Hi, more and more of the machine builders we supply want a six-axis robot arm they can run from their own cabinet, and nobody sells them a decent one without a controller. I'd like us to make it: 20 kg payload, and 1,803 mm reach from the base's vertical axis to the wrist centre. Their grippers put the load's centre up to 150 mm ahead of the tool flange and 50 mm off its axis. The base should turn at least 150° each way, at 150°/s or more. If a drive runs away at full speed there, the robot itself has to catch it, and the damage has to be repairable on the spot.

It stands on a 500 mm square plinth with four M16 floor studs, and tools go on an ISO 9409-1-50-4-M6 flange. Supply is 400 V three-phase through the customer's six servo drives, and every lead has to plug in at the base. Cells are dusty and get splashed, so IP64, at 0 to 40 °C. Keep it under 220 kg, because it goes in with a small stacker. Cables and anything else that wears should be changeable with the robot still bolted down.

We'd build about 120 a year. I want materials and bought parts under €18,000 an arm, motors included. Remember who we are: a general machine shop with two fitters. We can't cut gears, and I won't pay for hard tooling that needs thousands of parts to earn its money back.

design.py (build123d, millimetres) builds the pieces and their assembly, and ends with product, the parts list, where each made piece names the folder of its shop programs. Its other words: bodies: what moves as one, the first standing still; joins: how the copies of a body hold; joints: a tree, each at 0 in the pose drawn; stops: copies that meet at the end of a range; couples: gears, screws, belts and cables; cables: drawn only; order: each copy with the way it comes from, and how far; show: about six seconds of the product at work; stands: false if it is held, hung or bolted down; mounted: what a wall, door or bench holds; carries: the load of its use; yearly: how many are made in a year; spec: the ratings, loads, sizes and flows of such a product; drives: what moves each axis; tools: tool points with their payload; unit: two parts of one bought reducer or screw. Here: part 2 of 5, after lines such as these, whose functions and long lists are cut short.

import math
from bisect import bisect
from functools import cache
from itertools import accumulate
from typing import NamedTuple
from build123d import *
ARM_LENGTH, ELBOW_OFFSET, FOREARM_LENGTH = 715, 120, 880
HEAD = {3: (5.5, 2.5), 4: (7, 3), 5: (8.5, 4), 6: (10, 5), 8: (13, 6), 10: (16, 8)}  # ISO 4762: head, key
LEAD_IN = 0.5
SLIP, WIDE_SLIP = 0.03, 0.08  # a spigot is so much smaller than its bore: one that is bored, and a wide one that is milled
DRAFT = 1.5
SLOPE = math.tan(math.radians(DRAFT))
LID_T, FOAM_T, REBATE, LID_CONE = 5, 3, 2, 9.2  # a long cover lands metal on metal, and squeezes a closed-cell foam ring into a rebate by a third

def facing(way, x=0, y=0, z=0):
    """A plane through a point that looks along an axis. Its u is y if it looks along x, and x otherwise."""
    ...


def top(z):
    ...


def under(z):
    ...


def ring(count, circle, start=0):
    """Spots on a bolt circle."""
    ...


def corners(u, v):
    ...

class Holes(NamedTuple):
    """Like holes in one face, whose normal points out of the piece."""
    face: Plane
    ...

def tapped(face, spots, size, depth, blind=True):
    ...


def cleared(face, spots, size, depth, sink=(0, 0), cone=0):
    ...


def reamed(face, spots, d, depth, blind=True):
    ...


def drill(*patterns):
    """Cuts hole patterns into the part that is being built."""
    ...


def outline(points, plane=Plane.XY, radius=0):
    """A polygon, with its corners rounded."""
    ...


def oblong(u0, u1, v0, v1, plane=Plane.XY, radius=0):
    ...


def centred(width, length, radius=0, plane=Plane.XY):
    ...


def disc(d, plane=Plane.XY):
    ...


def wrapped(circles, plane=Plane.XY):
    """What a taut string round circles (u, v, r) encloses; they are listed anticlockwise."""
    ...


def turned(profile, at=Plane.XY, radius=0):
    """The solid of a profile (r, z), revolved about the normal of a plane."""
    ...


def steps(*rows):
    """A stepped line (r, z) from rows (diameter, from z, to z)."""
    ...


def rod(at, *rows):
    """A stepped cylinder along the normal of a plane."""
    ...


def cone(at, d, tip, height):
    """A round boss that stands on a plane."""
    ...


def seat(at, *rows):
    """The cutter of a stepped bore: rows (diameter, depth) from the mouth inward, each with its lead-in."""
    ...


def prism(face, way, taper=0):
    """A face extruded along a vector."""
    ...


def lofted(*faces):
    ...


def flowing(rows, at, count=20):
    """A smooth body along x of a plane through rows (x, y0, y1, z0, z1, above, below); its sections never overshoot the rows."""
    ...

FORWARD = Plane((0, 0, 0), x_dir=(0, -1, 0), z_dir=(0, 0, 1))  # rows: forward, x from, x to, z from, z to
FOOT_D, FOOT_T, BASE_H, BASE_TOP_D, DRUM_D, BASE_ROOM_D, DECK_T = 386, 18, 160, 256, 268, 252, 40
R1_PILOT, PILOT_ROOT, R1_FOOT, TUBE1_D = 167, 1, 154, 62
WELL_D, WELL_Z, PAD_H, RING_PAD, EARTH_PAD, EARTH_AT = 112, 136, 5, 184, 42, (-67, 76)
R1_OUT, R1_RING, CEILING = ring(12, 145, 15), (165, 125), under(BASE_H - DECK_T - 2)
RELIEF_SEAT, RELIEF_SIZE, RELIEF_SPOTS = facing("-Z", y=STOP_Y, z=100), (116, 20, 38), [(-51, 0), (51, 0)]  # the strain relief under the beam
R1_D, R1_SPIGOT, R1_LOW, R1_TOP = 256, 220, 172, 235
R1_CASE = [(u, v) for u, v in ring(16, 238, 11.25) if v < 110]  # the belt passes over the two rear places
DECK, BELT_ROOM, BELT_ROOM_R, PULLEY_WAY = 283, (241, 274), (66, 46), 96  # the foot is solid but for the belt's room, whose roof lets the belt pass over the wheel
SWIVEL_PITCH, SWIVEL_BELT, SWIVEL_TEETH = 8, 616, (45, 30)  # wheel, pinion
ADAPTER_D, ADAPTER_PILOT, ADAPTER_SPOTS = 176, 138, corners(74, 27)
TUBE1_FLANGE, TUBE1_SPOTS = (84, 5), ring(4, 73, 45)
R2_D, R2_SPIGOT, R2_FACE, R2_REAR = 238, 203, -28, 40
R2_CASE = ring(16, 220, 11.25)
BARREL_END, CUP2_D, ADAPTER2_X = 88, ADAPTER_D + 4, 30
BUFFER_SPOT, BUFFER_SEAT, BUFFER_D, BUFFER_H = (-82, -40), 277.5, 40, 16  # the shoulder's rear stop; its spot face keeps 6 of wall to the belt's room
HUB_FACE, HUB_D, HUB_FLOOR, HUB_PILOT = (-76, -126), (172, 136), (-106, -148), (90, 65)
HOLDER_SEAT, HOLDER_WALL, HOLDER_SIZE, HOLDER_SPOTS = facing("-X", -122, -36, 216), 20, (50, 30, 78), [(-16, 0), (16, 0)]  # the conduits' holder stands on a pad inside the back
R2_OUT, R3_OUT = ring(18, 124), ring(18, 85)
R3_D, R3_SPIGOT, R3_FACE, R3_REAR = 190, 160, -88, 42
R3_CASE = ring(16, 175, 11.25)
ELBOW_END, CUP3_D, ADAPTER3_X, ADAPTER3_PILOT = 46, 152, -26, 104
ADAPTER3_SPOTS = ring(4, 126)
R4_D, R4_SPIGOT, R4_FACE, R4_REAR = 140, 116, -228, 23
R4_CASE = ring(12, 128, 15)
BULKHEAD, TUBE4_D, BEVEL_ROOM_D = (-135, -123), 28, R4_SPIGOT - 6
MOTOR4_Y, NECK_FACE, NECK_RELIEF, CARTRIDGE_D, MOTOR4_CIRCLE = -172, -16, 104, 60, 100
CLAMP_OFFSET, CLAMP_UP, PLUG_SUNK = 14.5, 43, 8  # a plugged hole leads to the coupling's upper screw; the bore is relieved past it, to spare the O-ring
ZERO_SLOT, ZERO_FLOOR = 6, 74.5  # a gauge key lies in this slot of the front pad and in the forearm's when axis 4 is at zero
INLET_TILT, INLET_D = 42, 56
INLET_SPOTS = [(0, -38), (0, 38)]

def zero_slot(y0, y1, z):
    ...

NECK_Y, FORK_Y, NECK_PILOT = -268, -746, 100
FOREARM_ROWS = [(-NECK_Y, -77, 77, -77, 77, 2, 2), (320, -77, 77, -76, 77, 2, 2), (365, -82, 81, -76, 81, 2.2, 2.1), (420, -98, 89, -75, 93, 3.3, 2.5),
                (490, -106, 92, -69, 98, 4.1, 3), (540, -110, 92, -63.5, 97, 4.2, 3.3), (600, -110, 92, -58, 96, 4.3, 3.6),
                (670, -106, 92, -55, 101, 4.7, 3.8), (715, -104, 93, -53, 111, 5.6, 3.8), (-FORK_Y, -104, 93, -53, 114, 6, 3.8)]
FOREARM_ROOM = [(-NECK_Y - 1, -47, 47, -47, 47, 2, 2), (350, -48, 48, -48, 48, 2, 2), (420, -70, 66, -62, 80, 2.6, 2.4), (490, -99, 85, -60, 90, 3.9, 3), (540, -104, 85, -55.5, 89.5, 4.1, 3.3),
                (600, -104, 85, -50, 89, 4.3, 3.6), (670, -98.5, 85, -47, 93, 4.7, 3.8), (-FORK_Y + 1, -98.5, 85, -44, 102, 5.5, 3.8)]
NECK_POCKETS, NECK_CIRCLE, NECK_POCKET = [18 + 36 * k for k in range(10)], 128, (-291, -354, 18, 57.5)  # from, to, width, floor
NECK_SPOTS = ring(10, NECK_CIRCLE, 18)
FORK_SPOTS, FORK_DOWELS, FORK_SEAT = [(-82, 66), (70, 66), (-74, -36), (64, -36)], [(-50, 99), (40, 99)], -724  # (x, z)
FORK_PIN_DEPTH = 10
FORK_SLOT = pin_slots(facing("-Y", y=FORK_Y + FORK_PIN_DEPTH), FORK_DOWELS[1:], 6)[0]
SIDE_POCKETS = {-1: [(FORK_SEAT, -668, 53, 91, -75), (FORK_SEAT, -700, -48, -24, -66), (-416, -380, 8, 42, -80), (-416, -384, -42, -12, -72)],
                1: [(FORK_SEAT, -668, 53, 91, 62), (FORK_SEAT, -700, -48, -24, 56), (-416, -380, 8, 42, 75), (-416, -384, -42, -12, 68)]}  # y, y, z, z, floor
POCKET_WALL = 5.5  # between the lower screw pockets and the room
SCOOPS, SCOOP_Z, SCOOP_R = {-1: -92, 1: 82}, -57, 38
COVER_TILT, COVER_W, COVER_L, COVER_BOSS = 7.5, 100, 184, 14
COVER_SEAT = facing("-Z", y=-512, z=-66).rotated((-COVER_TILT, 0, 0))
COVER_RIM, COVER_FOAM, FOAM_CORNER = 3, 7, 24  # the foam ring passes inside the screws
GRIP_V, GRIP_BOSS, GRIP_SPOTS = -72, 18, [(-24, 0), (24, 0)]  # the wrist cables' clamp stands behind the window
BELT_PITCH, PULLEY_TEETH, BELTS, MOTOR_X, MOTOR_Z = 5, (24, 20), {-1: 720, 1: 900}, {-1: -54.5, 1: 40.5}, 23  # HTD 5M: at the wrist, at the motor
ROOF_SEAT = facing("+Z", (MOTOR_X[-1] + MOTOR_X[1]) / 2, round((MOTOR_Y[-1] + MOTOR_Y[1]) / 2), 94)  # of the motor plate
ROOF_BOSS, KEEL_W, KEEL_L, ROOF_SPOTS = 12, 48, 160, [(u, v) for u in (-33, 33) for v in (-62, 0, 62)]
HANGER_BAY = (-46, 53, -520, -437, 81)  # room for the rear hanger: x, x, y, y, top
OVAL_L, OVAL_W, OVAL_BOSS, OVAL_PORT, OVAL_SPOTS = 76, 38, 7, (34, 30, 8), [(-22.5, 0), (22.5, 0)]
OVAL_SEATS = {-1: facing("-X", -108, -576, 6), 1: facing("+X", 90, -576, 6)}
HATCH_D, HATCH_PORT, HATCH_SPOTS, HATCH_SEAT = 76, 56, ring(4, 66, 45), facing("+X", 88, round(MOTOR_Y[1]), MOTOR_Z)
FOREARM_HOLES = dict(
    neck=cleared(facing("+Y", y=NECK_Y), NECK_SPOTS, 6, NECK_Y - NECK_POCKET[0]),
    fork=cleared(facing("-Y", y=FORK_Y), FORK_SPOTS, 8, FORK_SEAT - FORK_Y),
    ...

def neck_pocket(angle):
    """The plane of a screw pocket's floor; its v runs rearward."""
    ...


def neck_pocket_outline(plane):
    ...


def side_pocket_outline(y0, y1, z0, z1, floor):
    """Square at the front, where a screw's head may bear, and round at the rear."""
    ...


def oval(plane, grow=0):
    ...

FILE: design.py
def cover_outline(plane, grow=0):
    return centred(COVER_W + 2 * grow, COVER_L + 2 * grow, 6 + grow, plane)


def foam_outline(plane, grow=0):
    return centred(COVER_W + 2 * (grow - COVER_RIM), COVER_L + 2 * (grow - COVER_RIM), FOAM_CORNER + grow, plane)


def belly_window(plane):
    return oblong(15 - COVER_W / 2, COVER_W / 2 - 15, GRIP_V + 14, COVER_L / 2 - 11, plane, 12)


def keel_outline(plane, grow=0):
    return centred(KEEL_W + 2 * grow, KEEL_L + 2 * grow, 8 + grow, plane)


def forearm_zero_slot():
    return zero_slot(NECK_POCKET[0] - 8, NECK_Y + 8, ZERO_FLOOR)


def scoop(side, grow=0):
    """The dish in a lower corner, by which a screw of the fork goes in."""
    r, front = SCOOP_R + grow, FORK_SEAT + 2 - 6 * grow
    with BuildPart() as dish:
        with BuildSketch(Plane.XY.offset(SCOOP_Z)):
            with BuildLine():
                Polyline((0, -695 + r), (0, front), (r, front + 1), (r, -695))
                RadiusArc((r, -695), (0, -695 + r), -r)
            make_face()
        revolve(axis=Axis((0, 0, SCOOP_Z), (0, 1, 0)))
    return dish.part.moved(Pos(SCOOPS[side], 0, 0))


@cache
def forearm_body():
    with BuildPart() as body:
        add(flowing(FOREARM_ROWS, FORWARD, 24))
        add([scoop(side) for side in SCOOPS], mode=Mode.SUBTRACT)
        add(prism(cover_outline(COVER_SEAT.offset(-22), 3), COVER_SEAT.z_dir * 22, 9))
        add(prism(cover_outline(ROOF_SEAT.offset(-ROOF_BOSS), 6), (0, 0, ROOF_BOSS + 3), 9))
        add(cone(HATCH_SEAT.rotated((0, -DRAFT, 0)).offset(-8), HATCH_D + 16, HATCH_D + 3, 10.5))
    return body.part


@cache
def forearm_room():
    with BuildPart() as room:
        add(flowing(FOREARM_ROOM, FORWARD, 18))
        add(prism(oblong(*HANGER_BAY[:4], radius=4), (0, 0, HANGER_BAY[4])))
        for side, pockets in SIDE_POCKETS.items():  # a boss behind each screw pocket
            _, rear, low, high, floor = pockets[0]
            add(prism(oblong(FORK_Y - 20, rear + 7, low - 5, high + 40, facing("+X", floor - side * 4), 10), (side * 50, 0, 0)), mode=Mode.SUBTRACT)
            _, rear, low, high, floor = pockets[1]
            add(prism(oblong(FORK_Y - 20, rear + POCKET_WALL, low - 20, high + POCKET_WALL, facing("+X", floor - side * POCKET_WALL), 10), (side * 50, 0, 0)), mode=Mode.SUBTRACT)
            add(scoop(side, 5), mode=Mode.SUBTRACT)
            add([cone(OVAL_SEATS[side].shift_origin(OVAL_SEATS[side].from_local_coords(spot)).offset(-OVAL_BOSS), 10, 22, 6) for spot in OVAL_SPOTS], mode=Mode.SUBTRACT)
        add(rod(HATCH_SEAT, (HATCH_D + 8, -OVAL_BOSS, 10)), mode=Mode.SUBTRACT)
        add(prism(oblong(-80, 70, FORK_Y - 20, FORK_SEAT + 4, Plane.XY.offset(88), 6), (0, 0, 20)), mode=Mode.SUBTRACT)
        add(prism(cover_outline(COVER_SEAT.offset(-COVER_BOSS), 2), COVER_SEAT.z_dir * 20), mode=Mode.SUBTRACT)
        add(prism(oblong(-36, 36, GRIP_V - 10, GRIP_V + 10, COVER_SEAT.offset(-GRIP_BOSS), 5), COVER_SEAT.z_dir * 10), mode=Mode.SUBTRACT)
        add(prism(cover_outline(ROOF_SEAT.offset(-ROOF_BOSS), 6), (0, 0, 30)), mode=Mode.SUBTRACT)
    return room.part


def make_forearm():
    with BuildPart() as forearm:
        add(forearm_body())
        add(forearm_room(), mode=Mode.SUBTRACT)
        add(seat(facing("+Y", y=NECK_Y), (NECK_PILOT, 5)), mode=Mode.SUBTRACT)
        extrude([neck_pocket_outline(neck_pocket(angle)) for angle in NECK_POCKETS], 32, mode=Mode.SUBTRACT)
        for side, pockets in SIDE_POCKETS.items():
            add([prism(side_pocket_outline(*pocket), (side * 50, 0, 0)) for pocket in pockets], mode=Mode.SUBTRACT)
            extrude(oval(OVAL_SEATS[side], 0.4), 6, mode=Mode.SUBTRACT)
            extrude(centred(*OVAL_PORT, OVAL_SEATS[side]), -OVAL_BOSS - 2, mode=Mode.SUBTRACT)
        add(rod(HATCH_SEAT, (HATCH_PORT, -2 * OVAL_BOSS, 0), (HATCH_D + 1, 0, 6)), mode=Mode.SUBTRACT)
        extrude(cover_outline(COVER_SEAT, 0.5), 12, mode=Mode.SUBTRACT)
        extrude(foam_outline(COVER_SEAT, 0.3), -REBATE, mode=Mode.SUBTRACT)
        extrude(belly_window(COVER_SEAT), -COVER_BOSS - 10, mode=Mode.SUBTRACT)
        extrude([cover_outline(ROOF_SEAT, 0.1), forearm_zero_slot()], 20, mode=Mode.SUBTRACT)
        extrude(keel_outline(ROOF_SEAT, 0.5), -ROOF_BOSS - 1, mode=Mode.SUBTRACT)
        extrude(FORK_SLOT, FORK_PIN_DEPTH, mode=Mode.SUBTRACT)
        drill(*FOREARM_HOLES.values())
    return forearm.part


# ---------------------------------------------------------------- fork
FORK_ROWS = [FOREARM_ROWS[-1], (775, -103, 90, -55, 115, 7, 4.6), (810, -103, 87, -60, 110, 7.5, 7), (850, -104, 86, -64, 96, 7.5, 10), (885, -104, 86, -63, 76, 7, 9), (912, -103, 85, -50, 55, 6, 4)]
CHEEK_R, GAP, CAP_X = 66, 44.5, {-1: -107, 1: 89}
CHEEK_HORN = (-40, 47, 15)  # the near cheek's corner, from the wrist centre (y, z, r)
DISH, DISH_X, DISH_DEPTH, DISH_BLEND = [(-783, 14, 19), (-787, -52, 22)], {-1: -99, 1: 85}, 8, 4  # a shallow dish in each flank, behind the cap: circles (y, z, r), floors
GAP_ROOT = [(-70, 92), (-16, 59), (0, 58), (60, 88), (120, 100)]  # (z, distance behind the wrist centre)
AXIS5 = lambda way, x: facing(way, x, -FOREARM_LENGTH)
R5_D, R5_SPIGOT, R5_FACE, CHEEK_BORE, SUPPORT = 107, 86, -56, 109, (50, 72, 12)  # the support bearing floats in its H7 bore
R5_CASE = ring(8, 97, 22.5)
CAP_SPOTS = {-1: ring(6, 120, 30), 1: ring(6, 120, 30)}
BELT_WAYS = {-1: (-94, -74), 1: (60, 79)}
FORK_BORES = dict(
    near=(AXIS5("-X", CAP_X[-1]), (CHEEK_BORE, R5_FACE - CAP_X[-1]), (R5_SPIGOT, -GAP - CAP_X[-1] + 1)),
    far=(AXIS5("+X", CAP_X[1]), (CHEEK_BORE, CAP_X[1] - 58), (SUPPORT[1], CAP_X[1] - GAP + 1)))
FORK_HOLES = dict(
    forearm=tapped(facing("+Y", y=FORK_Y), [(x, -z) for x, z in FORK_SPOTS], 8, 16),
    dowels=reamed(facing("+Y", y=FORK_Y), [(x, -z) for x, z in FORK_DOWELS], 6, 8),
    reducer=tapped(AXIS5("-X", R5_FACE), R5_CASE, 5, -GAP - R5_FACE, blind=False),
    near=tapped(AXIS5("-X", CAP_X[-1]), CAP_SPOTS[-1], 4, 8),
    far=tapped(AXIS5("+X", CAP_X[1]), CAP_SPOTS[1], 4, 8),
    mounts=Holes(under(-CHEEK_R), [(x, y) for x in (-67, 59) for y in (808, 815, 822)], 3, 14, blind=True),
    gauge=reamed(under(-CHEEK_R), [(x, FOREARM_LENGTH + 16) for x in (-89, -68)], 3, 7))  # a gauge pinned here and in the wrist body sets axis 5 to zero


def cheek_outline(plane, shrink=0):
    y, z, r = CHEEK_HORN
    return wrapped([(0, 0, CHEEK_R - shrink), (y, z, r - shrink)], plane)


def dish_floor(side):
    return wrapped(DISH, facing("+X", DISH_X[side]))


def dish(side):
    with BuildPart() as hollow:
        add(prism(dish_floor(side), (side * DISH_DEPTH, 0, 0)))
        fillet(hollow.faces().sort_by(Axis.X)[min(side, 0)].edges(), DISH_BLEND)
    return hollow.part


@cache
def fork_body():
    with BuildPart() as body:
        add(flowing(FORK_ROWS, FORWARD, 9))
        add(rod(AXIS5("+X", 0), (2 * CHEEK_R, CAP_X[-1], CAP_X[1])))
        add(prism(cheek_outline(AXIS5("+X", CAP_X[-1]), 0.3), (20, 0, 0), 12))
        gap = [oblong(-GAP - SLOPE * abs(z), GAP + SLOPE * abs(z), -FOREARM_LENGTH - 100, root - FOREARM_LENGTH, Plane.XY.offset(z), 8) for z, root in GAP_ROOT]
        add(lofted(*gap), mode=Mode.SUBTRACT)
    return body.part


@cache
def fork_room():
    """The hollow root, and a way for each belt."""
    with BuildPart() as room:
        root = [(FORK_Y - 14, -24), (-805, -12), (-811, 2), (-780, 54), (-772, 88), (FORK_Y - 14, 90)]
        add(prism(outline(root, Plane.YZ.offset(-64), 4), (118, 0, 0)))
        add(prism(outline([(FORK_Y - 14, -4), (-800, -4), (-780, 40), (FORK_Y - 14, 40)], Plane.YZ.offset(-80), 5), (144, 0, 0)))
        add(prism(outline([(-770, 30), (-826, 30), (-846, 62), (-832, 80), (-770, 88)], Plane.YZ.offset(-90), 5), (32, 0, 0)))
        for x0, x1 in BELT_WAYS.values():
            add(prism(outline([(FORK_Y + 10, -14), (-FOREARM_LENGTH, -34), (-FOREARM_LENGTH, 34), (FORK_Y + 10, 48)], Plane.YZ.offset(x0)), (x1 - x0, 0, 0)))
    return room.part


def make_fork():
    with BuildPart() as fork:
        add(fork_body())
        add(fork_room(), mode=Mode.SUBTRACT)
        add([*[seat(*bore) for bore in FORK_BORES.values()], *map(dish, DISH_X)], mode=Mode.SUBTRACT)
        drill(*FORK_HOLES.values())
    return fork.part


# ================================================================ standard parts
KEYS = {10: (3, 3, 1.8), 14: (5, 5, 3), 19: (6, 6, 3.5), 24: (8, 7, 4)}  # DIN 6885 by shaft: width, height, depth in the shaft


class Key(NamedTuple):
    """A parallel key on the +x side of a shaft that lies along z."""
    shaft: float
    middle: float
    length: float

    @property
    def floor(self):
        return facing("+X", self.shaft / 2 - KEYS[self.shaft][2], 0, self.middle)

    def plan(self, plane):
        r, reach = KEYS[self.shaft][0] / 2, self.length / 2
        return wrapped([(0, r - reach, r), (0, reach - r, r)], plane)

    def seat(self):
        return prism(self.plan(self.floor), (10, 0, 0))

    def solid(self):
        return prism(self.plan(Plane.XY), (0, 0, KEYS[self.shaft][1]))


def keyway(shaft):
    """Width of a hub's keyway, and how far it reaches from the axis."""
    width, height, depth = KEYS[shaft]
    return width, shaft / 2 - depth + height + 0.3


def cut_keyway(shaft):
    width, reach = keyway(shaft)
    extrude(oblong(0, reach, -width / 2, width / 2), 150, both=True, mode=Mode.SUBTRACT)


@cache
def screw(standard, size, length):
    """ISO 4762 cap, DIN 7984 low cap, ISO 7380 button, ISO 10642 countersunk, or ISO 4026 and 4027 set screw with flat and cone point."""
    head, key = HEAD[size]
    r, tip = size / 2, 0.375 * size if standard == "ISO4027" else min(0.12 * size, 0.6)
    top, key, crown = {
        "ISO4762": (size, key, [(r, 0), (head / 2, 0), (head / 2, 0.9 * size), (head / 2 - 0.1 * size, size)]),
        "DIN7984": (0.6 * size, key - 1, [(r, 0), (head / 2, 0), (head / 2, 0.5 * size), (head / 2 - 0.1 * size, 0.6 * size)]),
        "ISO7380": (0.55 * size, key - 0.2 * size, [(r, 0), (0.95 * size, 0), (0.95 * size, 0.08 * size), (0.86 * size, 0.22 * size), (0.45 * size, 0.55 * size)]),
        "ISO10642": (0, key - 0.2 * size, [(r, -0.62 * size), (1.12 * size, 0)]),
        "ISO4026": (0, r, [(r, 0)]), "ISO4027": (0, r, [(r, 0)])}[standard]
    with BuildPart() as part:
        add(turned([(0, -length), (r - tip, -length), (r, tip - length), *crown, (0, top)]))
        with BuildSketch(Plane.XY.offset(top)):
            RegularPolygon(key / 2, 6, major_radius=False)
        extrude(amount=-size * (0.55 if standard == "ISO4762" else 0.35), mode=Mode.SUBTRACT)
    return part.part


@cache
def annulus(bore, outside, thick):
    """A washer, shim, seal or bearing ring, standing on z = 0."""
    return turned([(bore / 2, 0), (outside / 2, 0), (outside / 2, thick), (bore / 2, thick)])


@cache
def nut(size, flats, thick):
    with BuildPart() as part:
        with BuildSketch():
            RegularPolygon(flats / 2, 6, major_radius=False)
        extrude(amount=thick)
        add(turned([(size / 2, 0), (flats / 2, 0), (0.6 * flats, 0.12 * thick), (0.6 * flats, 0.88 * thick), (flats / 2, thick), (size / 2, thick)]), mode=Mode.INTERSECT)
    return part.part


def lock_nut():
    """ISO 7040 M5, with the collar that holds its insert."""
    with BuildPart() as part:
        add(nut(5, 8, 4.7))
        add(annulus(5, 7.5, 6.2))
    return part.part


def pin(d, length):
    return turned([(0, 0), (d / 2 - 0.6, 0), (d / 2, 0.6), (d / 2, length - 0.6), (d / 2 - 0.6, length), (0, length)])


def circlip(groove, outside, thick):
    """DIN 471, as it sits in its groove, with the eyes for the pliers."""
    with BuildPart() as clip:
        with BuildSketch():
            Circle(outside / 2)
            with Locations((outside / 2 - 0.4, -3.2), (outside / 2 - 0.4, 3.2)):
                Circle(2.2)
                Circle(1, mode=Mode.SUBTRACT)
            Circle(groove / 2, mode=Mode.SUBTRACT)
            add(oblong(0, outside, -1.2, 1.2), mode=Mode.SUBTRACT)
        extrude(amount=thick)
    return clip.part


GROOVE_WIDTH = 1.36  # of an O-ring's groove, in cords; each is 2 deep, and squeezes its cord by a fifth


def o_ring(bore, cord):
    with BuildPart() as part:
        Torus((bore + cord) / 2, cord / 2)
    return part.part


def groove(bore, cord, z):
    return annulus(bore, bore + 10, GROOVE_WIDTH * cord).moved(Pos(0, 0, z - GROOVE_WIDTH * cord / 2))


BEARINGS = {"6002": (15, 20.4, 32, 9), "6004": (20, 27, 42, 12), "6910": (SUPPORT[0], 56, *SUPPORT[1:])}  # bore, inner ring, outside, width
LUG_T, LUG_REACH, LUG_H = 1.5, 12, 16


def lug(size):
    """An angled ring lug: it lies on z = 0, and its barrel stands on the +x side."""
    with BuildPart() as part:
        add(plate(wrapped([(0, 0, size - 0.5), (LUG_REACH, 0, 4)]), LUG_T, (size + 0.4, [(0, 0)])))
        add(rod(facing("+Z", LUG_REACH), (8, 0, LUG_H)))
    return part.part


BUFFER_STUD = 15


def buffer():
    """A polyurethane pad on a steel plate with a stud; the plate lies on z = 0."""
    return turned([(0, -BUFFER_STUD), (5, -BUFFER_STUD), (5, 0), (BUFFER_D / 2, 0), (BUFFER_D / 2, BUFFER_H - 2), (BUFFER_D / 2 - 2, BUFFER_H), (0, BUFFER_H)])


def inner_ring(name):
    bore, between, _, width = BEARINGS[name]
    return annulus(bore, between, width)


def outer_ring(name):
    _, between, outside, width = BEARINGS[name]
    return annulus(between + 0.1, outside, width)


# ================================================================ bought units
RUN = 0.1  # drawn between the parts of a unit that turn against each other


def room_for(rows):
    """The room in which a stepped round part runs."""
    with BuildPart() as room:
        add([rod(Plane.XY, (d + 2 * RUN, z0 - RUN, z1 + RUN)) for d, z0, z1 in rows])
    return room.part


# ---------------------------------------------------------------- servo motors: flange face on z = 0, shaft along +z, sockets on the +x side
class Motor(NamedTuple):
    side: float
    length: float
    across: float  # over the corners
    flange: float
    spigot: float
    circle: float
    screw: int
    shaft: int
    reach: float
    cap: tuple  # the encoder's cover: side, length
    key: Key
    socket: float  # how far the sockets' axes stand from the shaft's
    mouth: float = 0  # and their mouths from the flange's face
    turn: int = 0  # the sockets point to the flange, or are turned by so much
    hood: float = 0  # height of the terminal housing under them
    vent: float = 0  # how far behind the flange a vent plug stands on the -y side

    @property
    def end(self):
        """The thread in the shaft's end, DIN 332."""
        return end_hole(self.reach, {14: 5, 19: 6, 24: 8}[self.shaft])

    @property
    def spots(self):
        return ring(4, self.circle, 45)

    @property
    def holes(self):
        """Through the flange from behind; the wrist motors are tapped from the front."""
        return cleared(facing("-Z", z=-self.flange), self.spots, self.screw, self.flange) if self.socket else tapped(Plane.XY, self.spots, self.screw, self.flange, blind=False)

    @property
    def rotor(self):
        """Rows (diameter, from, to) of the rotor and its shaft."""
        rear, front, shoulder = -round(0.75 * self.length), -round(0.3 * self.length), 3.5 if self.socket else SHAFT_SHOULDER
        return [(self.side / 2, rear, front), (self.shaft + 5, front, shoulder), (self.shaft, shoulder, self.reach)]

    @property
    def sockets(self):
        """The mouths of the power socket and of the feedback socket."""
        if not self.socket:
            return [facing("-Z", self.side / 2 + 12, y, -30) for y in (-30, -2)]
        if self.turn:
            return [facing("+Y" if self.turn > 0 else "-Y", self.socket, math.copysign(24, self.turn), -self.mouth - z) for z in (0, 33)]
        return [facing("+Z", self.socket, y, -self.mouth) for y in (16, -16)]


MOTOR1 = Motor(130, 214, 168, 12, 110, 145, 8, 24, 50, (96, 38), Key(24, 28, 36), 90, 172)
MOTOR2 = MOTOR1._replace(length=184, cap=(112, 30), socket=133, mouth=128, hood=24)
MOTOR3 = Motor(100, 175, 134, 12, 95, 115, 8, 19, 40, (80, 30), Key(19, 22, 28), 72, 100, -90)
MOTOR4 = Motor(90, 192, 116, 10, 80, MOTOR4_CIRCLE, 6, 19, 40, (70, 38), Key(19, 24, 25), 60, 150, vent=161)
MOTOR5 = Motor(80, 72, 104, 8, 70, 90, 5, 14, 29.5, (72, 28), Key(14, 19, 16), 0)
PLUGS = [(23, 27, 58), (17, 21, 50)]  # power and feedback: thread, outside, length
SHAFT_SHOULDER, SMALL_PLUG, SMALL_PLUG_L = 7.5, 12, 26  # of the wrist motors


def motor_case(motor):
    half, (cap, cap_length) = motor.side / 2, motor.cap
    with BuildPart() as case:
        with BuildSketch():
            Rectangle(motor.side, motor.side)
            Circle(motor.across / 2, mode=Mode.INTERSECT)
        extrude(amount=-motor.length)
        with BuildSketch(Plane.XY.offset(-motor.flange)):  # a channel in each corner, for the screws
            with PolarLocations(motor.circle / 2 + 10, 4, 45):
                SlotOverall(HEAD[motor.screw][0] + 23, HEAD[motor.screw][0] + 3)
        extrude(amount=-motor.length, mode=Mode.SUBTRACT)
        for z in (motor.flange + 0.2 * motor.length, 0.8 * motor.length):  # seams of the end shields
            with BuildSketch(Plane.XY.offset(-z)):
                Rectangle(motor.side + 2, motor.side + 2)
                Rectangle(motor.side - 1.6, motor.side - 1.6, mode=Mode.SUBTRACT)
            extrude(amount=-1.2, mode=Mode.SUBTRACT)
        with BuildSketch(Plane.XY.offset(-motor.length)):
            Rectangle(cap, cap)
            chamfer(vertices(), 0.22 * cap)
        extrude(amount=-cap_length, taper=3)
        add(rod(Plane.XY, (motor.spigot - SLIP, 0, 3)))
        if motor.vent:  # with it, the heads of the rear shield's screws
            add(rod(facing("-Y", 0, -half, -motor.vent), (12, -1, 2), (7, 2, 3.5)))
            add([rod(facing("-Z", x, y, -motor.length), (7, 0, 4)) for x, y in corners(22, half - 5)])
        if motor.hood:
            add(prism(oblong(-38, 38, -motor.length + 2, -50, facing("+X", half - 2), 6), (motor.hood + 2, 0, 0), 8))
        for mouth, (thread, outside, _) in zip(motor.sockets, PLUGS):
            if motor.socket:
                elbow = mouth.offset(-24).origin
                add(rod(facing("+X", 0, elbow.Y, elbow.Z), (outside + 2, half - 2, half + motor.hood + 5), (outside - 3, half + motor.hood + 5, motor.socket)))
                add(prism(oblong(-outside / 2, outside / 2, -outside / 2, outside / 2, mouth.offset(-37), 4), mouth.z_dir * 28))
                add(rod(mouth, (thread, -9, 0)))
            else:
                add(prism(oblong(-13, 7, -8, 8, mouth.offset(-9)), mouth.z_dir * -16))
                add(rod(mouth, (SMALL_PLUG, -9, 0)))
        add(room_for(motor.rotor), mode=Mode.SUBTRACT)
        drill(motor.holes)
    return case.part


def motor_shaft(motor):
    with BuildPart() as shaft:
        add(rod(Plane.XY, *motor.rotor))
        add(motor.key.seat(), mode=Mode.SUBTRACT)
        drill(motor.end)
    return shaft.part


def end_hole(z, size, way="+Z"):
    return tapped(facing(way, z=z), [(0, 0)], size, 2.4 * size)


def plug(kind):
    """A round motor plug, screwed over its socket; the socket's mouth is at z = 0."""
    thread, outside, length = PLUGS[kind]
    return turned([(0, 0), (thread / 2, 0), (thread / 2, -8), *steps((outside, -8, 12), (outside - 4, 12, length - 24), (outside - 2, length - 24, length - 14), (outside - 9, length - 14, length - 8)), (0, length - 8)])


def small_plug():
    return turned([(0, 0), (SMALL_PLUG / 2, 0), (SMALL_PLUG / 2, -8), *steps((15, -8, 6), (13, 6, 20), (11, 20, SMALL_PLUG_L)), (0, SMALL_PLUG_L)])


# ---------------------------------------------------------------- reducers: the case's mounting face is z = 0, the output looks along +z
class Reducer(NamedTuple):
    """Rows (diameter, from, to) of the three parts that turn against each other."""
    case: list
    output: list
    input: list
    hollow: float
    case_holes: Holes
    output_holes: Holes
    input_holes: Holes
    key: Key = None
    seal: tuple = None  # O-ring on the case's spigot: bore, cord, z
    recesses: list = ()  # rows, in the output
    case_pins: list = ()  # reamed holes for dowels
    output_pins: list = ()

    @property
    def face(self):
        return self.output_holes.face.origin.Z


WHEEL_SPOTS, SLEEVE2_SPOTS, SLEEVE3_SPOTS, CROWN_SPOTS = ring(8, 75, 22.5), ring(6, 51, 30), ring(6, 43, 30), ring(6, 36, 30)
R4_OUT, R5_OUT, R6_CASE, R6_OUT = ring(12, 84, 15), ring(8, 36, 22.5), ring(6, 61, 30), ring(8, 50, 22.5)
DOG_PINS, R5_PINS, R6_PINS = [ring(1, 230, 90 + side * 22)[0] for side in (1, -1)], ring(2, 50, 90), ring(2, 61)
DOG_PIN, BEND_PIN, NOSE_PIN = (10, 24, 14), (5, 12, 6.5), (5, 20, 6.5)  # dowels: diameter, length, and depth in the reducer
R1_DEPTH, R1_INPUT_D = R1_TOP - R1_FOOT, 86
REDUCER1 = Reducer([(R1_SPIGOT - WIDE_SLIP, -8, 0), (R1_D, 0, R1_TOP - R1_LOW)], [(190, -8, R1_TOP - BASE_H - 1), (R1_PILOT - WIDE_SLIP, R1_TOP - BASE_H - 1, R1_DEPTH)], [(R1_INPUT_D, -17, 15), (96, 15, 45), (R1_INPUT_D, 45, R1_DEPTH - 6)], 65,
                   cleared(top(R1_TOP - R1_LOW), [(u, -v) for u, v in R1_CASE], 10, R1_TOP - R1_LOW), tapped(top(R1_DEPTH), R1_OUT, 10, 22), tapped(under(-17), WHEEL_SPOTS, 5, 12), seal=(216, 2.5, -4), recesses=[(R1_INPUT_D, R1_DEPTH - 6, R1_DEPTH)],
                   case_pins=[reamed(top(R1_TOP - R1_LOW), DOG_PINS, DOG_PIN[0], DOG_PIN[2])])
REDUCER2 = Reducer([(R2_SPIGOT - WIDE_SLIP, -R2_REAR, 0), (R2_D, 0, 18), (198, 18, 42)], [(176, -R2_REAR, R2_FACE - HUB_FACE[0]), (HUB_PILOT[0] - WIDE_SLIP, R2_FACE - HUB_FACE[0], 52)], [(64, -R2_REAR - 1, -15), (72, -15, 15), (64, 15, 42)], 38,
                   cleared(top(18), R2_CASE, 10, 18), tapped(top(R2_FACE - HUB_FACE[0]), R2_OUT, 10, 22), tapped(under(-R2_REAR - 1), SLEEVE2_SPOTS, 5, 12), seal=(199, 2.5, -8))
REDUCER3 = Reducer([(R3_SPIGOT - WIDE_SLIP, -R3_REAR, 0), (R3_D, 0, 12), (158, 12, 33)], [(140, -R3_REAR, R3_FACE - HUB_FACE[1]), (HUB_PILOT[1] - WIDE_SLIP, R3_FACE - HUB_FACE[1], 42)], [(54, -R3_REAR - 1, -18), (60, -18, 8), (54, 8, 32)], 32,
                   cleared(top(12), R3_CASE, 8, 12), tapped(top(R3_FACE - HUB_FACE[1]), R3_OUT, 8, 18), tapped(under(-R3_REAR - 1), SLEEVE3_SPOTS, 5, 12), seal=(156, 2.5, -8))
R4_PILOT, R4_INPUT_D = 71, 47
REDUCER4 = Reducer([(R4_SPIGOT - WIDE_SLIP, -R4_REAR, 0), (R4_D, 0, 10), (114, 10, 23)], [(98, -R4_REAR, 26), (R4_PILOT - SLIP, 26, 29)], [(R4_INPUT_D, -28, -10), (54, -10, 8), (R4_INPUT_D, 8, 24)], 30,
                   cleared(top(10), R4_CASE, 5, 10), tapped(top(26), R4_OUT, 6, 13), tapped(under(-28), CROWN_SPOTS, 3, 8), seal=(112, 2.5, -7), recesses=[(R4_INPUT_D, 24, 29)])
R5_PILOT, R6_D, R6_PILOT = 60, 70, 36
REDUCER5 = Reducer([(84, -20, -8), (R5_D, -8, 0), (R5_SPIGOT - SLIP, 0, 10)], [(72, -20, 11), (R5_PILOT - SLIP, 11, 16)], [(14, -32.5, -15.5), (20, -15.5, -13), (61, -13, -3), (20, -3, 0)], 0,
                   cleared(under(-8), R5_CASE, 5, 8), tapped(top(16), R5_OUT, 6, 12), end_hole(-32.5, 5, "-Z"), Key(14, -25, 12), recesses=[(48, -20, -17), (26, -17, -14.5)],
                   output_pins=[reamed(top(16), R5_PINS, BEND_PIN[0], BEND_PIN[2])])
REDUCER6 = Reducer([(R6_D - SLIP, 0, 40)], [(50, 0.5, 26), (58, 26, 43)], [(10, -36, -21.8), (16, -21.8, 8), (22, 8, 22), (16, 22, 28)], 0,
                   tapped(under(0), R6_CASE, 4, 10), tapped(top(43), R6_OUT, 4, 9), end_hole(-36, 4, "-Z"), Key(10, -29, 10), case_pins=[reamed(under(0), R6_PINS, NOSE_PIN[0], NOSE_PIN[2])])


def reducer_case(unit):
    with BuildPart() as case:
        add(rod(Plane.XY, *unit.case))
        chamfer(case.edges().filter_by(GeomType.CIRCLE).group_by(Axis.Z)[0], LEAD_IN)
        add(room_for([(unit.output[0][0], unit.case[0][1], unit.output[0][2]), *unit.output[1:]]), mode=Mode.SUBTRACT)
        if unit.seal:
            add(groove(*unit.seal), mode=Mode.SUBTRACT)
        drill(unit.case_holes, *unit.case_pins)
    return case.part


def reducer_output(unit):
    with BuildPart() as output:
        add(rod(Plane.XY, *unit.output))
        if unit is REDUCER1:
            chamfer(output.edges().filter_by(GeomType.CIRCLE).group_by(Axis.Z)[-1], PILOT_ROOT + 0.2)
        add(room_for(unit.input), mode=Mode.SUBTRACT)
        add([rod(Plane.XY, recess) for recess in unit.recesses], mode=Mode.SUBTRACT)
        if unit is REDUCER6:
            add(seat(top(unit.face), (R6_PILOT, 3)), mode=Mode.SUBTRACT)
        drill(unit.output_holes, *unit.output_pins)
    return output.part


def reducer_input(unit):
    with BuildPart() as shaft:
        add(rod(Plane.XY, *unit.input))
        add(unit.key.seat() if unit.key else rod(Plane.XY, (unit.hollow, -100, 100)), mode=Mode.SUBTRACT)
        drill(unit.input_holes)
    return shaft.part


# ---------------------------------------------------------------- teeth
PRESSURE_ANGLE, BACKLASH = 20, 0.16


def flank(module, teeth):
    """Points (radius, half angle of the tooth) from root to tip."""
    pitch, alpha = module * teeth / 2, math.radians(PRESSURE_ANGLE)
    base, root, tip, involute = pitch * math.cos(alpha), pitch - 1.25 * module, pitch + module, lambda a: math.tan(a) - a
    half = (math.pi * module - BACKLASH) / (4 * pitch) + involute(alpha)
    return [(r, half - involute(math.acos(min(base / r, 1)))) for r in (root, (root + tip) / 2, tip)]


class Bevel(NamedTuple):
    """A catalogue spiral bevel gear: apex at the origin, hub along +z, a tooth on +x. Its teeth are drawn without their spiral"""
    module: float
    teeth: int
    mate: int
    width: float
    front: float
    back: float
    hub: float
    bore: float


CROWN_GEAR = Bevel(2, 30, 20, 8, 21, 30, 54, REDUCER4.hollow)
BEVEL_PINION = Bevel(2, 20, 30, 8, 25.5, 44, 28, 14)
MITRE = Bevel(1.5, 24, 24, 7, 15.5, 30, 22, 10)
CROWN_HOLES = cleared(under(CROWN_GEAR.front), CROWN_SPOTS, 3, 10)


def bevel_gear(gear):
    angle, cone = math.atan2(gear.teeth, gear.mate), gear.module * math.hypot(gear.teeth, gear.mate) / 2
    s, c, inner = math.sin(angle), math.cos(angle), 1 - gear.width / cone
    meridian = lambda f, up: (f * (cone * s + up * c), f * (cone * c - up * s))  # so far out along the cone, and so far above the pitch line
    virtual = gear.teeth / c
    points = [(r * math.sin(a), r * math.cos(a) - gear.module * virtual / 2) for r, a in flank(gear.module, virtual)]
    points.insert(0, (points[0][0], -1.6 * gear.module))
    root, heel = -1.25 * gear.module, -2.2 * gear.module

    def tooth(f):
        place = lambda point, side: (meridian(f, point[1])[0], side * f * point[0], meridian(f, point[1])[1])
        left, right = ([place(p, side) for p in points] for side in (1, -1))
        return Face(Wire([Edge.make_line(right[0], left[0]), Edge.make_line(*left[:2]), Edge.make_three_point_arc(*left[1:]),
                          Edge.make_line(left[3], right[3]), Edge.make_three_point_arc(*right[:0:-1]), Edge.make_line(right[1], right[0])]))

    with BuildPart() as part:
        toe, rim = meridian(inner - 0.01, root), meridian(1.01, heel)
        add(turned([(gear.bore / 2, gear.front), (toe[0] - 0.5, gear.front), toe, meridian(1.01, root), rim, (gear.hub / 2, rim[1] + 0.5), (gear.hub / 2, gear.back), (gear.bore / 2, gear.back)]))
        with PolarLocations(0, gear.teeth):
            add(lofted(tooth(inner), tooth(1)))
        if gear is CROWN_GEAR:
            add(rod(top(gear.back), (R4_INPUT_D + SLIP, -2, 0)), mode=Mode.SUBTRACT)
            drill(CROWN_HOLES)
        else:
            cut_keyway(gear.bore)
    return part.part


# ---------------------------------------------------------------- belts and cable fittings
class Belting(NamedTuple):
    """A belt's section and its pulleys' grooves; the cords lie so far over the pulleys' rims."""
    pitch: float
    width: float
    back: float
    cords: float
    groove: tuple  # depth, offset of the root's arcs, root radius, flank angle, tip radius

    def rim(self, teeth):
        return round(teeth * self.pitch / math.pi - 2 * self.cords, 2)


# HTD belts; the grooves are those of ISO 13050, H5M for 17 to 25 teeth and H8M for 28 to 89
WRIST_BELTING, SWIVEL_BELTING = Belting(BELT_PITCH, 9, 1.8, 0.57, (2.01, 0.32, 1.27, 6, 0.51)), Belting(SWIVEL_PITCH, 12, 2.5, 0.69, (3.6, 0, 2.63, 7, 1.02))

def groove_line(belting, teeth):
    """The outline of a pulley's groove on the +x side, from the rim to the rim."""
    depth, offset, root, flank, tip = belting.groove
    rim, along, across = belting.rim(teeth) / 2, Vector(1, 0).rotate(Axis.Z, flank), Vector(0, 1).rotate(Axis.Z, flank)
    centre = Vector(rim - depth + root, offset)
    foot, beside = centre + across * root, centre + across * (root + tip)
    straight = along * (math.sqrt((rim - tip) ** 2 - beside.dot(across) ** 2) - beside.dot(along))
    with BuildLine() as line:
        RadiusArc((beside + straight).normalized() * rim, foot + straight, tip)
        Line(foot + straight, foot)
        RadiusArc(foot, (rim - depth, offset), -root)
        mirror(about=Plane.XZ)
        if offset:
            Line((rim - depth, offset), (rim - depth, -offset))
    return line.wire()


def belt(belting, teeth, centres):
    """The belt's back, without its teeth"""
    loop = lambda grow: wrapped([(x, 0, belting.rim(count) / 2 + grow) for x, count in zip((0, centres), teeth)])
    with BuildPart() as band:
        with BuildSketch():
            add(loop(belting.back))
            add(loop(0.02), mode=Mode.SUBTRACT)
        extrude(amount=belting.width / 2, both=True)
    return band.part


CONDUIT_D, CONDUIT_SPOTS = 28.5, [(0, -15), (0, 15)]  # slit conduit NW 23, 22.6 inside; it is drawn without its corrugation
CLAMP_L, CLAMP_W, CLAMP_H, CLAMP_SPOTS = 84, 30, 38, [(0, -36.5), (0, 36.5)]
CLAMP_HOLES = cleared(top(CLAMP_H - 12), CLAMP_SPOTS, 5, CLAMP_H - 12)


def conduit_clamp():
    """It stands on z = 0, and the conduits run along x. Its two halves are drawn as one"""
    with BuildPart() as clamp:
        edge = CLAMP_L / 2
        side = [(-edge, 0), (edge, 0), (edge, CLAMP_H - 12), (edge - 10.5, CLAMP_H - 12), (edge - 16, CLAMP_H), (16 - edge, CLAMP_H), (10.5 - edge, CLAMP_H - 12), (-edge, CLAMP_H - 12)]
        extrude(outline(side, Plane.YZ, 1.5), CLAMP_W / 2, both=True)
        add([rod(facing("+X", 0, y, CLAMP_H / 2), (CONDUIT_D, -CLAMP_W, CLAMP_W)) for _, y in CONDUIT_SPOTS], mode=Mode.SUBTRACT)
        drill(CLAMP_HOLES)
    return clamp.part


def protector():
    """The wear ring that is clipped round both conduits, with the seam and the screw pockets of its two halves. They are drawn as one"""
    with BuildPart() as ball:
        Sphere(35)
        Box(80, 80, 36, mode=Mode.INTERSECT)
        with Locations(*CONDUIT_SPOTS):
            Hole(CONDUIT_D / 2)
        add(annulus(68.6, 72, 0.6).moved(facing("+X", -0.3).location), mode=Mode.SUBTRACT)
        add([rod(facing("-X", 0, y), (7, 18, 35)) for y in (-20, 20)], mode=Mode.SUBTRACT)
    return ball.part


POWER_DS, FEEDBACK_D, BOND_D = (11, 11, 8, 8, 7, 7), 6, 4  # the cables of axes 1 to 6, and the bonding leads
CABLE_DS = [*POWER_DS, *[FEEDBACK_D] * 6, BOND_D]
ENTRY_T, ENTRY_WAYS = 8, [((6, -16), POWER_DS[4]), ((9, -5), POWER_DS[5]), ((-12, 12), FEEDBACK_D), ((-3, 19), FEEDBACK_D)]
ENTRY_HOLES = cleared(top(ENTRY_T), INLET_SPOTS, 5, ENTRY_T)
DECK_ENTRY_T, DECK_WAYS = 12, [*[ring(6, circle, 20)[k] for circle in (40, 19) for k in (0, 5, 1, 2, 3, 4)], (0, 0)]
DECK_ENTRY_HOLES = cleared(top(DECK_ENTRY_T), TUBE1_SPOTS, 5, DECK_ENTRY_T)
RELIEF_WAYS = [*[(37.5 - 15 * k, height) for height in (12, 28) for k in range(6)], (-45, 20)]
RELIEF_HOLES = cleared(top(RELIEF_SIZE[2]), RELIEF_SPOTS, 5, RELIEF_SIZE[2])
GRIP_SIZE, GRIP_WAYS = (60, 14, 20), [((x, 11), d) for x, d in zip((16, -16, 5.5, -5.5), (*POWER_DS[4:], FEEDBACK_D, FEEDBACK_D))]
GRIP_HOLES = tapped(under(0), GRIP_SPOTS, 4, 8)
HOLDER_MIDDLE = 44  # the holder in the upper arm carries one conduit over the other
HOLDER_WAYS, HOLDER_HOLES = [((0, HOLDER_MIDDLE + v), CONDUIT_D) for _, v in CONDUIT_SPOTS], tapped(under(0), HOLDER_SPOTS, 5, 10)


def cable_entry(face, thick, screw_holes, ways):
    """It opens to take leads with their plugs on, and its rubber inserts grip and seal them; it is drawn in one piece"""
    with BuildPart() as entry:
        extrude(face, thick)
        drill(screw_holes, *[Holes(top(thick), [spot], d, thick) for spot, d in ways])
    return entry.part


def elbow_entry():
    return cable_entry(wrapped([(*INLET_SPOTS[0], 7), (0, 0, INLET_D / 2 + 5), (*INLET_SPOTS[1], 7), (0, 0, INLET_D / 2 + 5)]), ENTRY_T, ENTRY_HOLES, ENTRY_WAYS)


def deck_entry():
    return cable_entry(disc(TUBE1_FLANGE[0]), DECK_ENTRY_T, DECK_ENTRY_HOLES, zip(DECK_WAYS, CABLE_DS))


def cable_block(size, screw_holes, ways):
    """A strain relief: it stands on z = 0, and the cables run along y. Its layers are drawn as one"""
    with BuildPart() as block:
        extrude(centred(*size[:2], 3), size[2])
        add([rod(facing("+Y", x, 0, z), (d, -size[1], size[1])) for (x, z), d in ways], mode=Mode.SUBTRACT)
        drill(screw_holes)
    return block.part


# Power and feedback: (thread, collar, nut), and places. The power row zigzags, so that fingers get round each plug
SOCKETS = [((25, 29, 29), [(30 * k - 75, -6 - 24 * (k % 2)) for k in range(6)]), ((20, 24, 24), [(30 * k - 75, 32) for k in range(6)])]
SOCKET_TAIL, SOCKET_THREAD = 14, 9


def panel_socket(kind):
    """It goes into the panel from behind, on its lead: the collar lies on the panel's back at z = 0."""
    (thread, collar, _), _ = SOCKETS[kind]
    with BuildPart() as socket:
        add(rod(Plane.XY, (thread - 4, -SOCKET_TAIL, -4), (collar, -4, 0), (thread, 0, SOCKET_THREAD), (PLUGS[kind][0], SOCKET_THREAD, 24)))
        add(rod(Plane.XY, (PLUGS[kind][0] - 4, 12, 24)), mode=Mode.SUBTRACT)
        with Locations((PLUGS[kind][0] / 2 - 2, 0, 18)):  # the key that clocks the plug
            Box(2, 2.5, 12)
    return socket.part


# ================================================================ turned pieces: a profile (r, z) each, its edges broken
def broken(profile, size=LEAD_IN):
    """Chamfers the square outside corners of a profile that runs anticlockwise."""
    points = []
    for a, b, c in zip(profile[-1:] + profile, profile, profile[1:] + profile[:1]):
        to, on = (Vector(*q) - Vector(*p) for p, q in ((a, b), (b, c)))
        if b[0] and abs(to.dot(on)) < 1e-6 and to.cross(on).Z > 0 and min(to.length, on.length) > 2.2 * size:
            points += [tuple(Vector(*b) + way.normalized() * k)[:2] for way, k in ((to, -size), (on, size))]
        else:
            points.append(b)
    return points


def tubular(outside, inside=None, size=LEAD_IN, track=None):
    """A profile from rows (diameter, from z, to z), both listed upward; without inside it is solid.
    track: a corner (diameter, z) with a chamfer of its own, and that chamfer's depth and length; where a lip seal goes on, these are to DIN 3760."""
    points = steps(*outside)
    if track:
        d, z, depth, length = track
        k = points.index((d / 2, z))
        points[k:k + 1] = [(d / 2, z - length), (d / 2 - depth, z)] if k % 2 else [(d / 2 - depth, z), (d / 2, z + length)]
    return broken(points + (steps(*inside)[::-1] if inside else [(0, outside[-1][2]), (0, outside[0][1])]), size)


def turned_piece(profile, *holes, keyed=None, keys=()):
    with BuildPart() as piece:
        revolve(outline(profile, Plane.XZ), Axis.Z)
        if keyed:
            cut_keyway(keyed)
        for key in keys:
            add(key.seat(), mode=Mode.SUBTRACT)
        drill(*holes)
    return piece.part


# Guard tubes: the collar's seat is z = 0. The swivel's hangs from the deck and turns with the cables in it.
TUBE1_BORE, TUBE1_END, TUBE4_BORE, TIGHT4 = 55, WELL_Z - 4 - DECK, 24, 0.05
SWIVEL_TUBE = tubular([(TUBE1_D - 0.2, TUBE1_END, 0), (TUBE1_FLANGE[0], 0, TUBE1_FLANGE[1])], [(TUBE1_BORE, TUBE1_END, TUBE1_FLANGE[1])], 1.2)
SWIVEL_TUBE_HOLES = cleared(top(TUBE1_FLANGE[1]), TUBE1_SPOTS, 5, TUBE1_FLANGE[1])
PLATE_T, PLATE_BOSS, TUBE4_END = 14, 3, -153
# The tracks of the three lip seals are induction hardened to 55 HRC, and plunge ground free of lead
ROLL_TUBE = broken(tubular([(TUBE4_D, TUBE4_END, -PLATE_T - 2), (TUBE4_D + TIGHT4, -PLATE_T, 0), (TUBE4_D + 4, 0, 3)], [(TUBE4_BORE, TUBE4_END, 3)], 0.6, (TUBE4_D, TUBE4_END, 1.2, 3.5)), 0.3)


def make_swivel_guard_tube():
    return turned_piece(SWIVEL_TUBE, SWIVEL_TUBE_HOLES)


def make_roll_guard_tube():
    return turned_piece(ROLL_TUBE)


def pulley(blank, belting, teeth, width, *holes, keyed=None):
    """The free end of its teeth is z = 0."""
    with BuildPart() as part:
        add(turned_piece(blank, *holes, keyed=keyed))
        with BuildSketch(mode=Mode.PRIVATE) as gap:
            with BuildLine():
                add(edge := groove_line(belting, teeth))
                Polyline(edge @ 0, (edge @ 0) * 1.1, (edge @ 1) * 1.1, edge @ 1)
            make_face()
        with PolarLocations(0, teeth):
            add(prism(gap.face(), (0, 0, -width)), mode=Mode.SUBTRACT)
    return part.part


# Belt drive of axis 1
WHEEL_W, WHEEL_DISH, WHEEL_FOOT, PINION_W, PINION_DISH = 14, 5, 9, 13.5, 4
PINION_L = MOTOR1.reach - 3 + PINION_DISH
WHEEL_D, PINION_D = map(SWIVEL_BELTING.rim, SWIVEL_TEETH)
WHEEL_BLANK = tubular([(120, -WHEEL_W - 2, -WHEEL_W), (WHEEL_D, -WHEEL_W, 0)], [(R1_INPUT_D + SLIP, -WHEEL_W - 2, -WHEEL_FOOT), (66, -WHEEL_FOOT, -WHEEL_DISH), (92, -WHEEL_DISH, 0)])
WHEEL_HOLES = cleared(top(-WHEEL_DISH), WHEEL_SPOTS, 5, WHEEL_FOOT - WHEEL_DISH)
PINION_BLANK = tubular([(40, -PINION_L, -PINION_W - 2), (82, -PINION_W - 2, -PINION_W), (PINION_D, -PINION_W, 0)], [(MOTOR1.shaft + 0.02, -PINION_L, -PINION_DISH), (34, -PINION_DISH, 0)])


def make_swivel_wheel():
    return pulley(WHEEL_BLANK, SWIVEL_BELTING, SWIVEL_TEETH[0], WHEEL_W, WHEEL_HOLES)


def make_swivel_pinion():
    return pulley(PINION_BLANK, SWIVEL_BELTING, SWIVEL_TEETH[1], PINION_W, keyed=MOTOR1.shaft)


# Motor adapters: the motor's face is z = 0, and the pilot points along +z
ADAPTER_T = 14


def adapter(motor, outside, pilot, spots, size):
    profile = tubular([(outside, 0, ADAPTER_T), (pilot - WIDE_SLIP, ADAPTER_T, ADAPTER_T + 4)], [(motor.spigot, 0, 4), (motor.spigot - 20, 4, ADAPTER_T + 4)])
    return profile, tapped(under(0), motor.spots, motor.screw, ADAPTER_T, blind=False), cleared(under(0), spots, size, ADAPTER_T)


ADAPTER2 = adapter(MOTOR1, ADAPTER_D, ADAPTER_PILOT, ADAPTER_SPOTS, 8)
ADAPTER3 = adapter(MOTOR3, 146, ADAPTER3_PILOT, ADAPTER3_SPOTS, 6)


def make_large_adapter():
    return turned_piece(*ADAPTER2)


def make_elbow_adapter():
    return turned_piece(*ADAPTER3)


# Input sleeves: an end screw draws each against its motor shaft's shoulder. It drives the reducer through six rubber bushes, which are screwed to the
# input at z = 0 and give way to an offset of the two axes
BUSH_D, BUSH_L = 12, 10


def sleeve(motor, unit, gap, hub, nose):
    """gap: from the motor's face to the reducer's input."""
    spots, start, end = unit.input_holes.spots, 3.5 - gap, motor.reach + 0.5 - gap
    profile = tubular([(hub, start, 1 - BUSH_L), (round(2 * math.hypot(*spots[0])) + 19, 1 - BUSH_L, -1), (nose, -1, end)], [(motor.shaft + 0.02, start, end)])
    return profile, Holes(under(1 - BUSH_L), spots, BUSH_D, BUSH_L - 2)


def bush():
    """Rubber, bonded on a steel sleeve that takes the screw's clamp."""
    return turned(tubular([(8, 0, 1), (BUSH_D, 1, BUSH_L - 1), (8, BUSH_L - 1, BUSH_L)], [(5.3, 0, BUSH_L)], 0.6))


SLEEVE2 = sleeve(MOTOR2, REDUCER2, ADAPTER2_X + ADAPTER_T - R2_FACE - R2_REAR - 1, 38, 36)
SLEEVE3 = sleeve(MOTOR3, REDUCER3, ADAPTER3_X + ADAPTER_T - R3_FACE - R3_REAR - 1, 30, 30)


def make_shoulder_sleeve():
    return turned_piece(*SLEEVE2, keyed=MOTOR2.shaft)


def make_elbow_sleeve():
    return turned_piece(*SLEEVE3, keyed=MOTOR3.shaft)


# Bevel cartridge of axis 4
SHIM_T, CARTRIDGE_FLANGE, CARTRIDGE_SIDE, RETAINER_T = 0.5, 13.5, 92, 3
CARTRIDGE_Z = NECK_FACE - SHIM_T - CARTRIDGE_FLANGE
CARTRIDGE_TOP = 94
BEARING_TOP, PINION_SEAL, CROSS_SEAL = CARTRIDGE_TOP - 2, (25, 40, 7), (20, 30, 5)
CARTRIDGE_SEAT = BEARING_TOP - 2 * BEARINGS["6004"][3]
CARTRIDGE = tubular([(MOTOR4.across + 2, 0, CARTRIDGE_FLANGE), (CARTRIDGE_D - SLIP, CARTRIDGE_FLANGE, CARTRIDGE_TOP)],
                    [(MOTOR4.spigot, 0, 7), (46, 7, CARTRIDGE_SEAT - 4), (36, CARTRIDGE_SEAT - 4, CARTRIDGE_SEAT), (BEARINGS["6004"][2], CARTRIDGE_SEAT, CARTRIDGE_TOP)])
CARTRIDGE_HOLES = cleared(under(0), MOTOR4.spots, 6, CARTRIDGE_FLANGE), tapped(top(CARTRIDGE_TOP), ring(4, 50, 45), 3, 8)
CLAMP_Z = NECK_FACE + CLAMP_UP - CARTRIDGE_Z
CARTRIDGE_WAYS = (Holes(facing("+X", CARTRIDGE_D / 2, -CLAMP_OFFSET, CLAMP_Z), [(0, 0)], 9, 19),  # for the key; and a weep hole, by which oil that passes the seal runs off and shows
                  Holes(facing("+X", CARTRIDGE_SIDE / 2, 0, 5), [(0, 0)], 3, 7))
CARTRIDGE_SEAL = (CARTRIDGE_D - 4, 2.5, 76)  # O-ring: bore, cord, z
PINION_SEAT = ELBOW_OFFSET - CARTRIDGE_Z - BEVEL_PINION.back - 0.2
PINION_END, PINION_JOURNAL, CROSS_JOURNAL = PINION_SEAT + 18, 20.01, 15.01
PINION_SHAFT = tubular([(18.99, 43, CARTRIDGE_SEAT - 3.5), (PINION_JOURNAL, CARTRIDGE_SEAT - 3.5, BEARING_TOP), (PINION_SEAL[0], BEARING_TOP, PINION_SEAT), (13.99, PINION_SEAT, PINION_END)],
                       size=0.3, track=(PINION_SEAL[0], PINION_SEAT, 1.2, 2.6))
CIRCLIP, CIRCLIP_GROOVE = (19, 24, 1.2), 1.3  # DIN 471 for 20, under the inner rings: groove, outside, thickness
PINION_KEYS = Key(19, 55, 16), Key(14, PINION_SEAT + 9, 14)
RING_SHIM, SHIM_BORES = 0.3, {"6004": 30, "6002": 22}  # each pair of outer rings has a shim, chosen at assembly to take up its end play
CARRIER_T, CARRIER_FOOT = 9, BEARING_TOP + RING_SHIM - CARTRIDGE_TOP  # the retainer clamps shim and outer rings with its spigot, and carries the lip seal
CARRIER = tubular([(BEARINGS["6004"][2] - SLIP, CARRIER_FOOT, 0), (CARTRIDGE_D - 1, 0, CARRIER_T)], [(37, CARRIER_FOOT, CARRIER_T - PINION_SEAL[2]), (PINION_SEAL[1], CARRIER_T - PINION_SEAL[2], CARRIER_T)], 0.3)
CARRIER_HOLES = cleared(top(CARRIER_T), CARTRIDGE_HOLES[1].spots, 3, CARRIER_T, cone=6.8)
# A bought bellows coupling takes up 0.15 of offset between motor and pinion shaft. Each hub is slit, and clamps its shaft over the key
COUPLING_D, COUPLING_L, COUPLING_HUB, COUPLING_CLAMP = 40, 50, 16, 12
COUPLING_SPOTS = [(-CLAMP_OFFSET, z) for z in (COUPLING_CLAMP / 2, COUPLING_L - COUPLING_CLAMP / 2)]
COUPLING_HOLES = cleared(facing("+X", COUPLING_D / 2), COUPLING_SPOTS, 4, COUPLING_D / 2, sink=(7.5, COUPLING_D / 2 - 4.5)), tapped(facing("+X", -0.5), COUPLING_SPOTS, 4, 17, blind=False)


def ring_shim(name):
    return annulus(SHIM_BORES[name], BEARINGS[name][2], RING_SHIM)


def make_bevel_cartridge():
    with BuildPart() as cartridge:
        add(turned_piece(CARTRIDGE, *CARTRIDGE_HOLES, *CARTRIDGE_WAYS))
        add(groove(*CARTRIDGE_SEAL), mode=Mode.SUBTRACT)
        Box(CARTRIDGE_SIDE, CARTRIDGE_SIDE, 3 * CARTRIDGE_TOP, mode=Mode.INTERSECT)
    return cartridge.part


def make_cartridge_retainer():
    return turned_piece(CARRIER, CARRIER_HOLES)


def make_pinion_shaft():
    with BuildPart() as shaft:
        add(turned_piece(PINION_SHAFT, end_hole(PINION_END, 5), keys=PINION_KEYS))
        add(annulus(*CIRCLIP[:2], CIRCLIP_GROOVE).moved(Pos(0, 0, CARTRIDGE_SEAT - CIRCLIP_GROOVE)), mode=Mode.SUBTRACT)
    return shaft.part


def bellows_coupling():
    """It stands on z = 0. Its bellows is drawn thick-walled"""
    low, high = COUPLING_HUB, COUPLING_L - COUPLING_HUB
    waves = [(33 + 5 * (k % 2), low + 2 * k, low + 2 * k + 2) for k in range((high - low) // 2)]
    with BuildPart() as coupling:
        add(turned_piece(tubular([(COUPLING_D, 0, low), *waves, (COUPLING_D, high, COUPLING_L)], [(MOTOR4.shaft, 0, low), (29, low, high), (MOTOR4.shaft, high, COUPLING_L)], 0.4), *COUPLING_HOLES, keyed=MOTOR4.shaft))
        for z, way in ((0, 1), (COUPLING_L, -1)):
            add(prism(oblong(-0.5, 0.5, -COUPLING_D, 0, top(z)), (0, 0, way * COUPLING_CLAMP)), mode=Mode.SUBTRACT)
            add(prism(oblong(-COUPLING_D, COUPLING_D, -COUPLING_D, 0, top(z + way * COUPLING_CLAMP)), (0, 0, way)), mode=Mode.SUBTRACT)
    return coupling.part


# Output plate of axis 4: z = 0 lies on the reducer.
ROLL_PLATE = tubular([(R4_D, 0, PLATE_T), (NECK_PILOT - WIDE_SLIP, PLATE_T, PLATE_T + PLATE_BOSS)], [(R4_PILOT, 0, 3.5), (TUBE4_D, 3.5, PLATE_T + PLATE_BOSS)])
ROLL_PLATE_HOLES = cleared(top(PLATE_T + PLATE_BOSS), R4_OUT, 6, PLATE_T + PLATE_BOSS, sink=(11, 7)), tapped(top(PLATE_T), NECK_SPOTS, 6, PLATE_T, blind=False)


def make_roll_plate():
    return turned_piece(ROLL_PLATE, *ROLL_PLATE_HOLES)
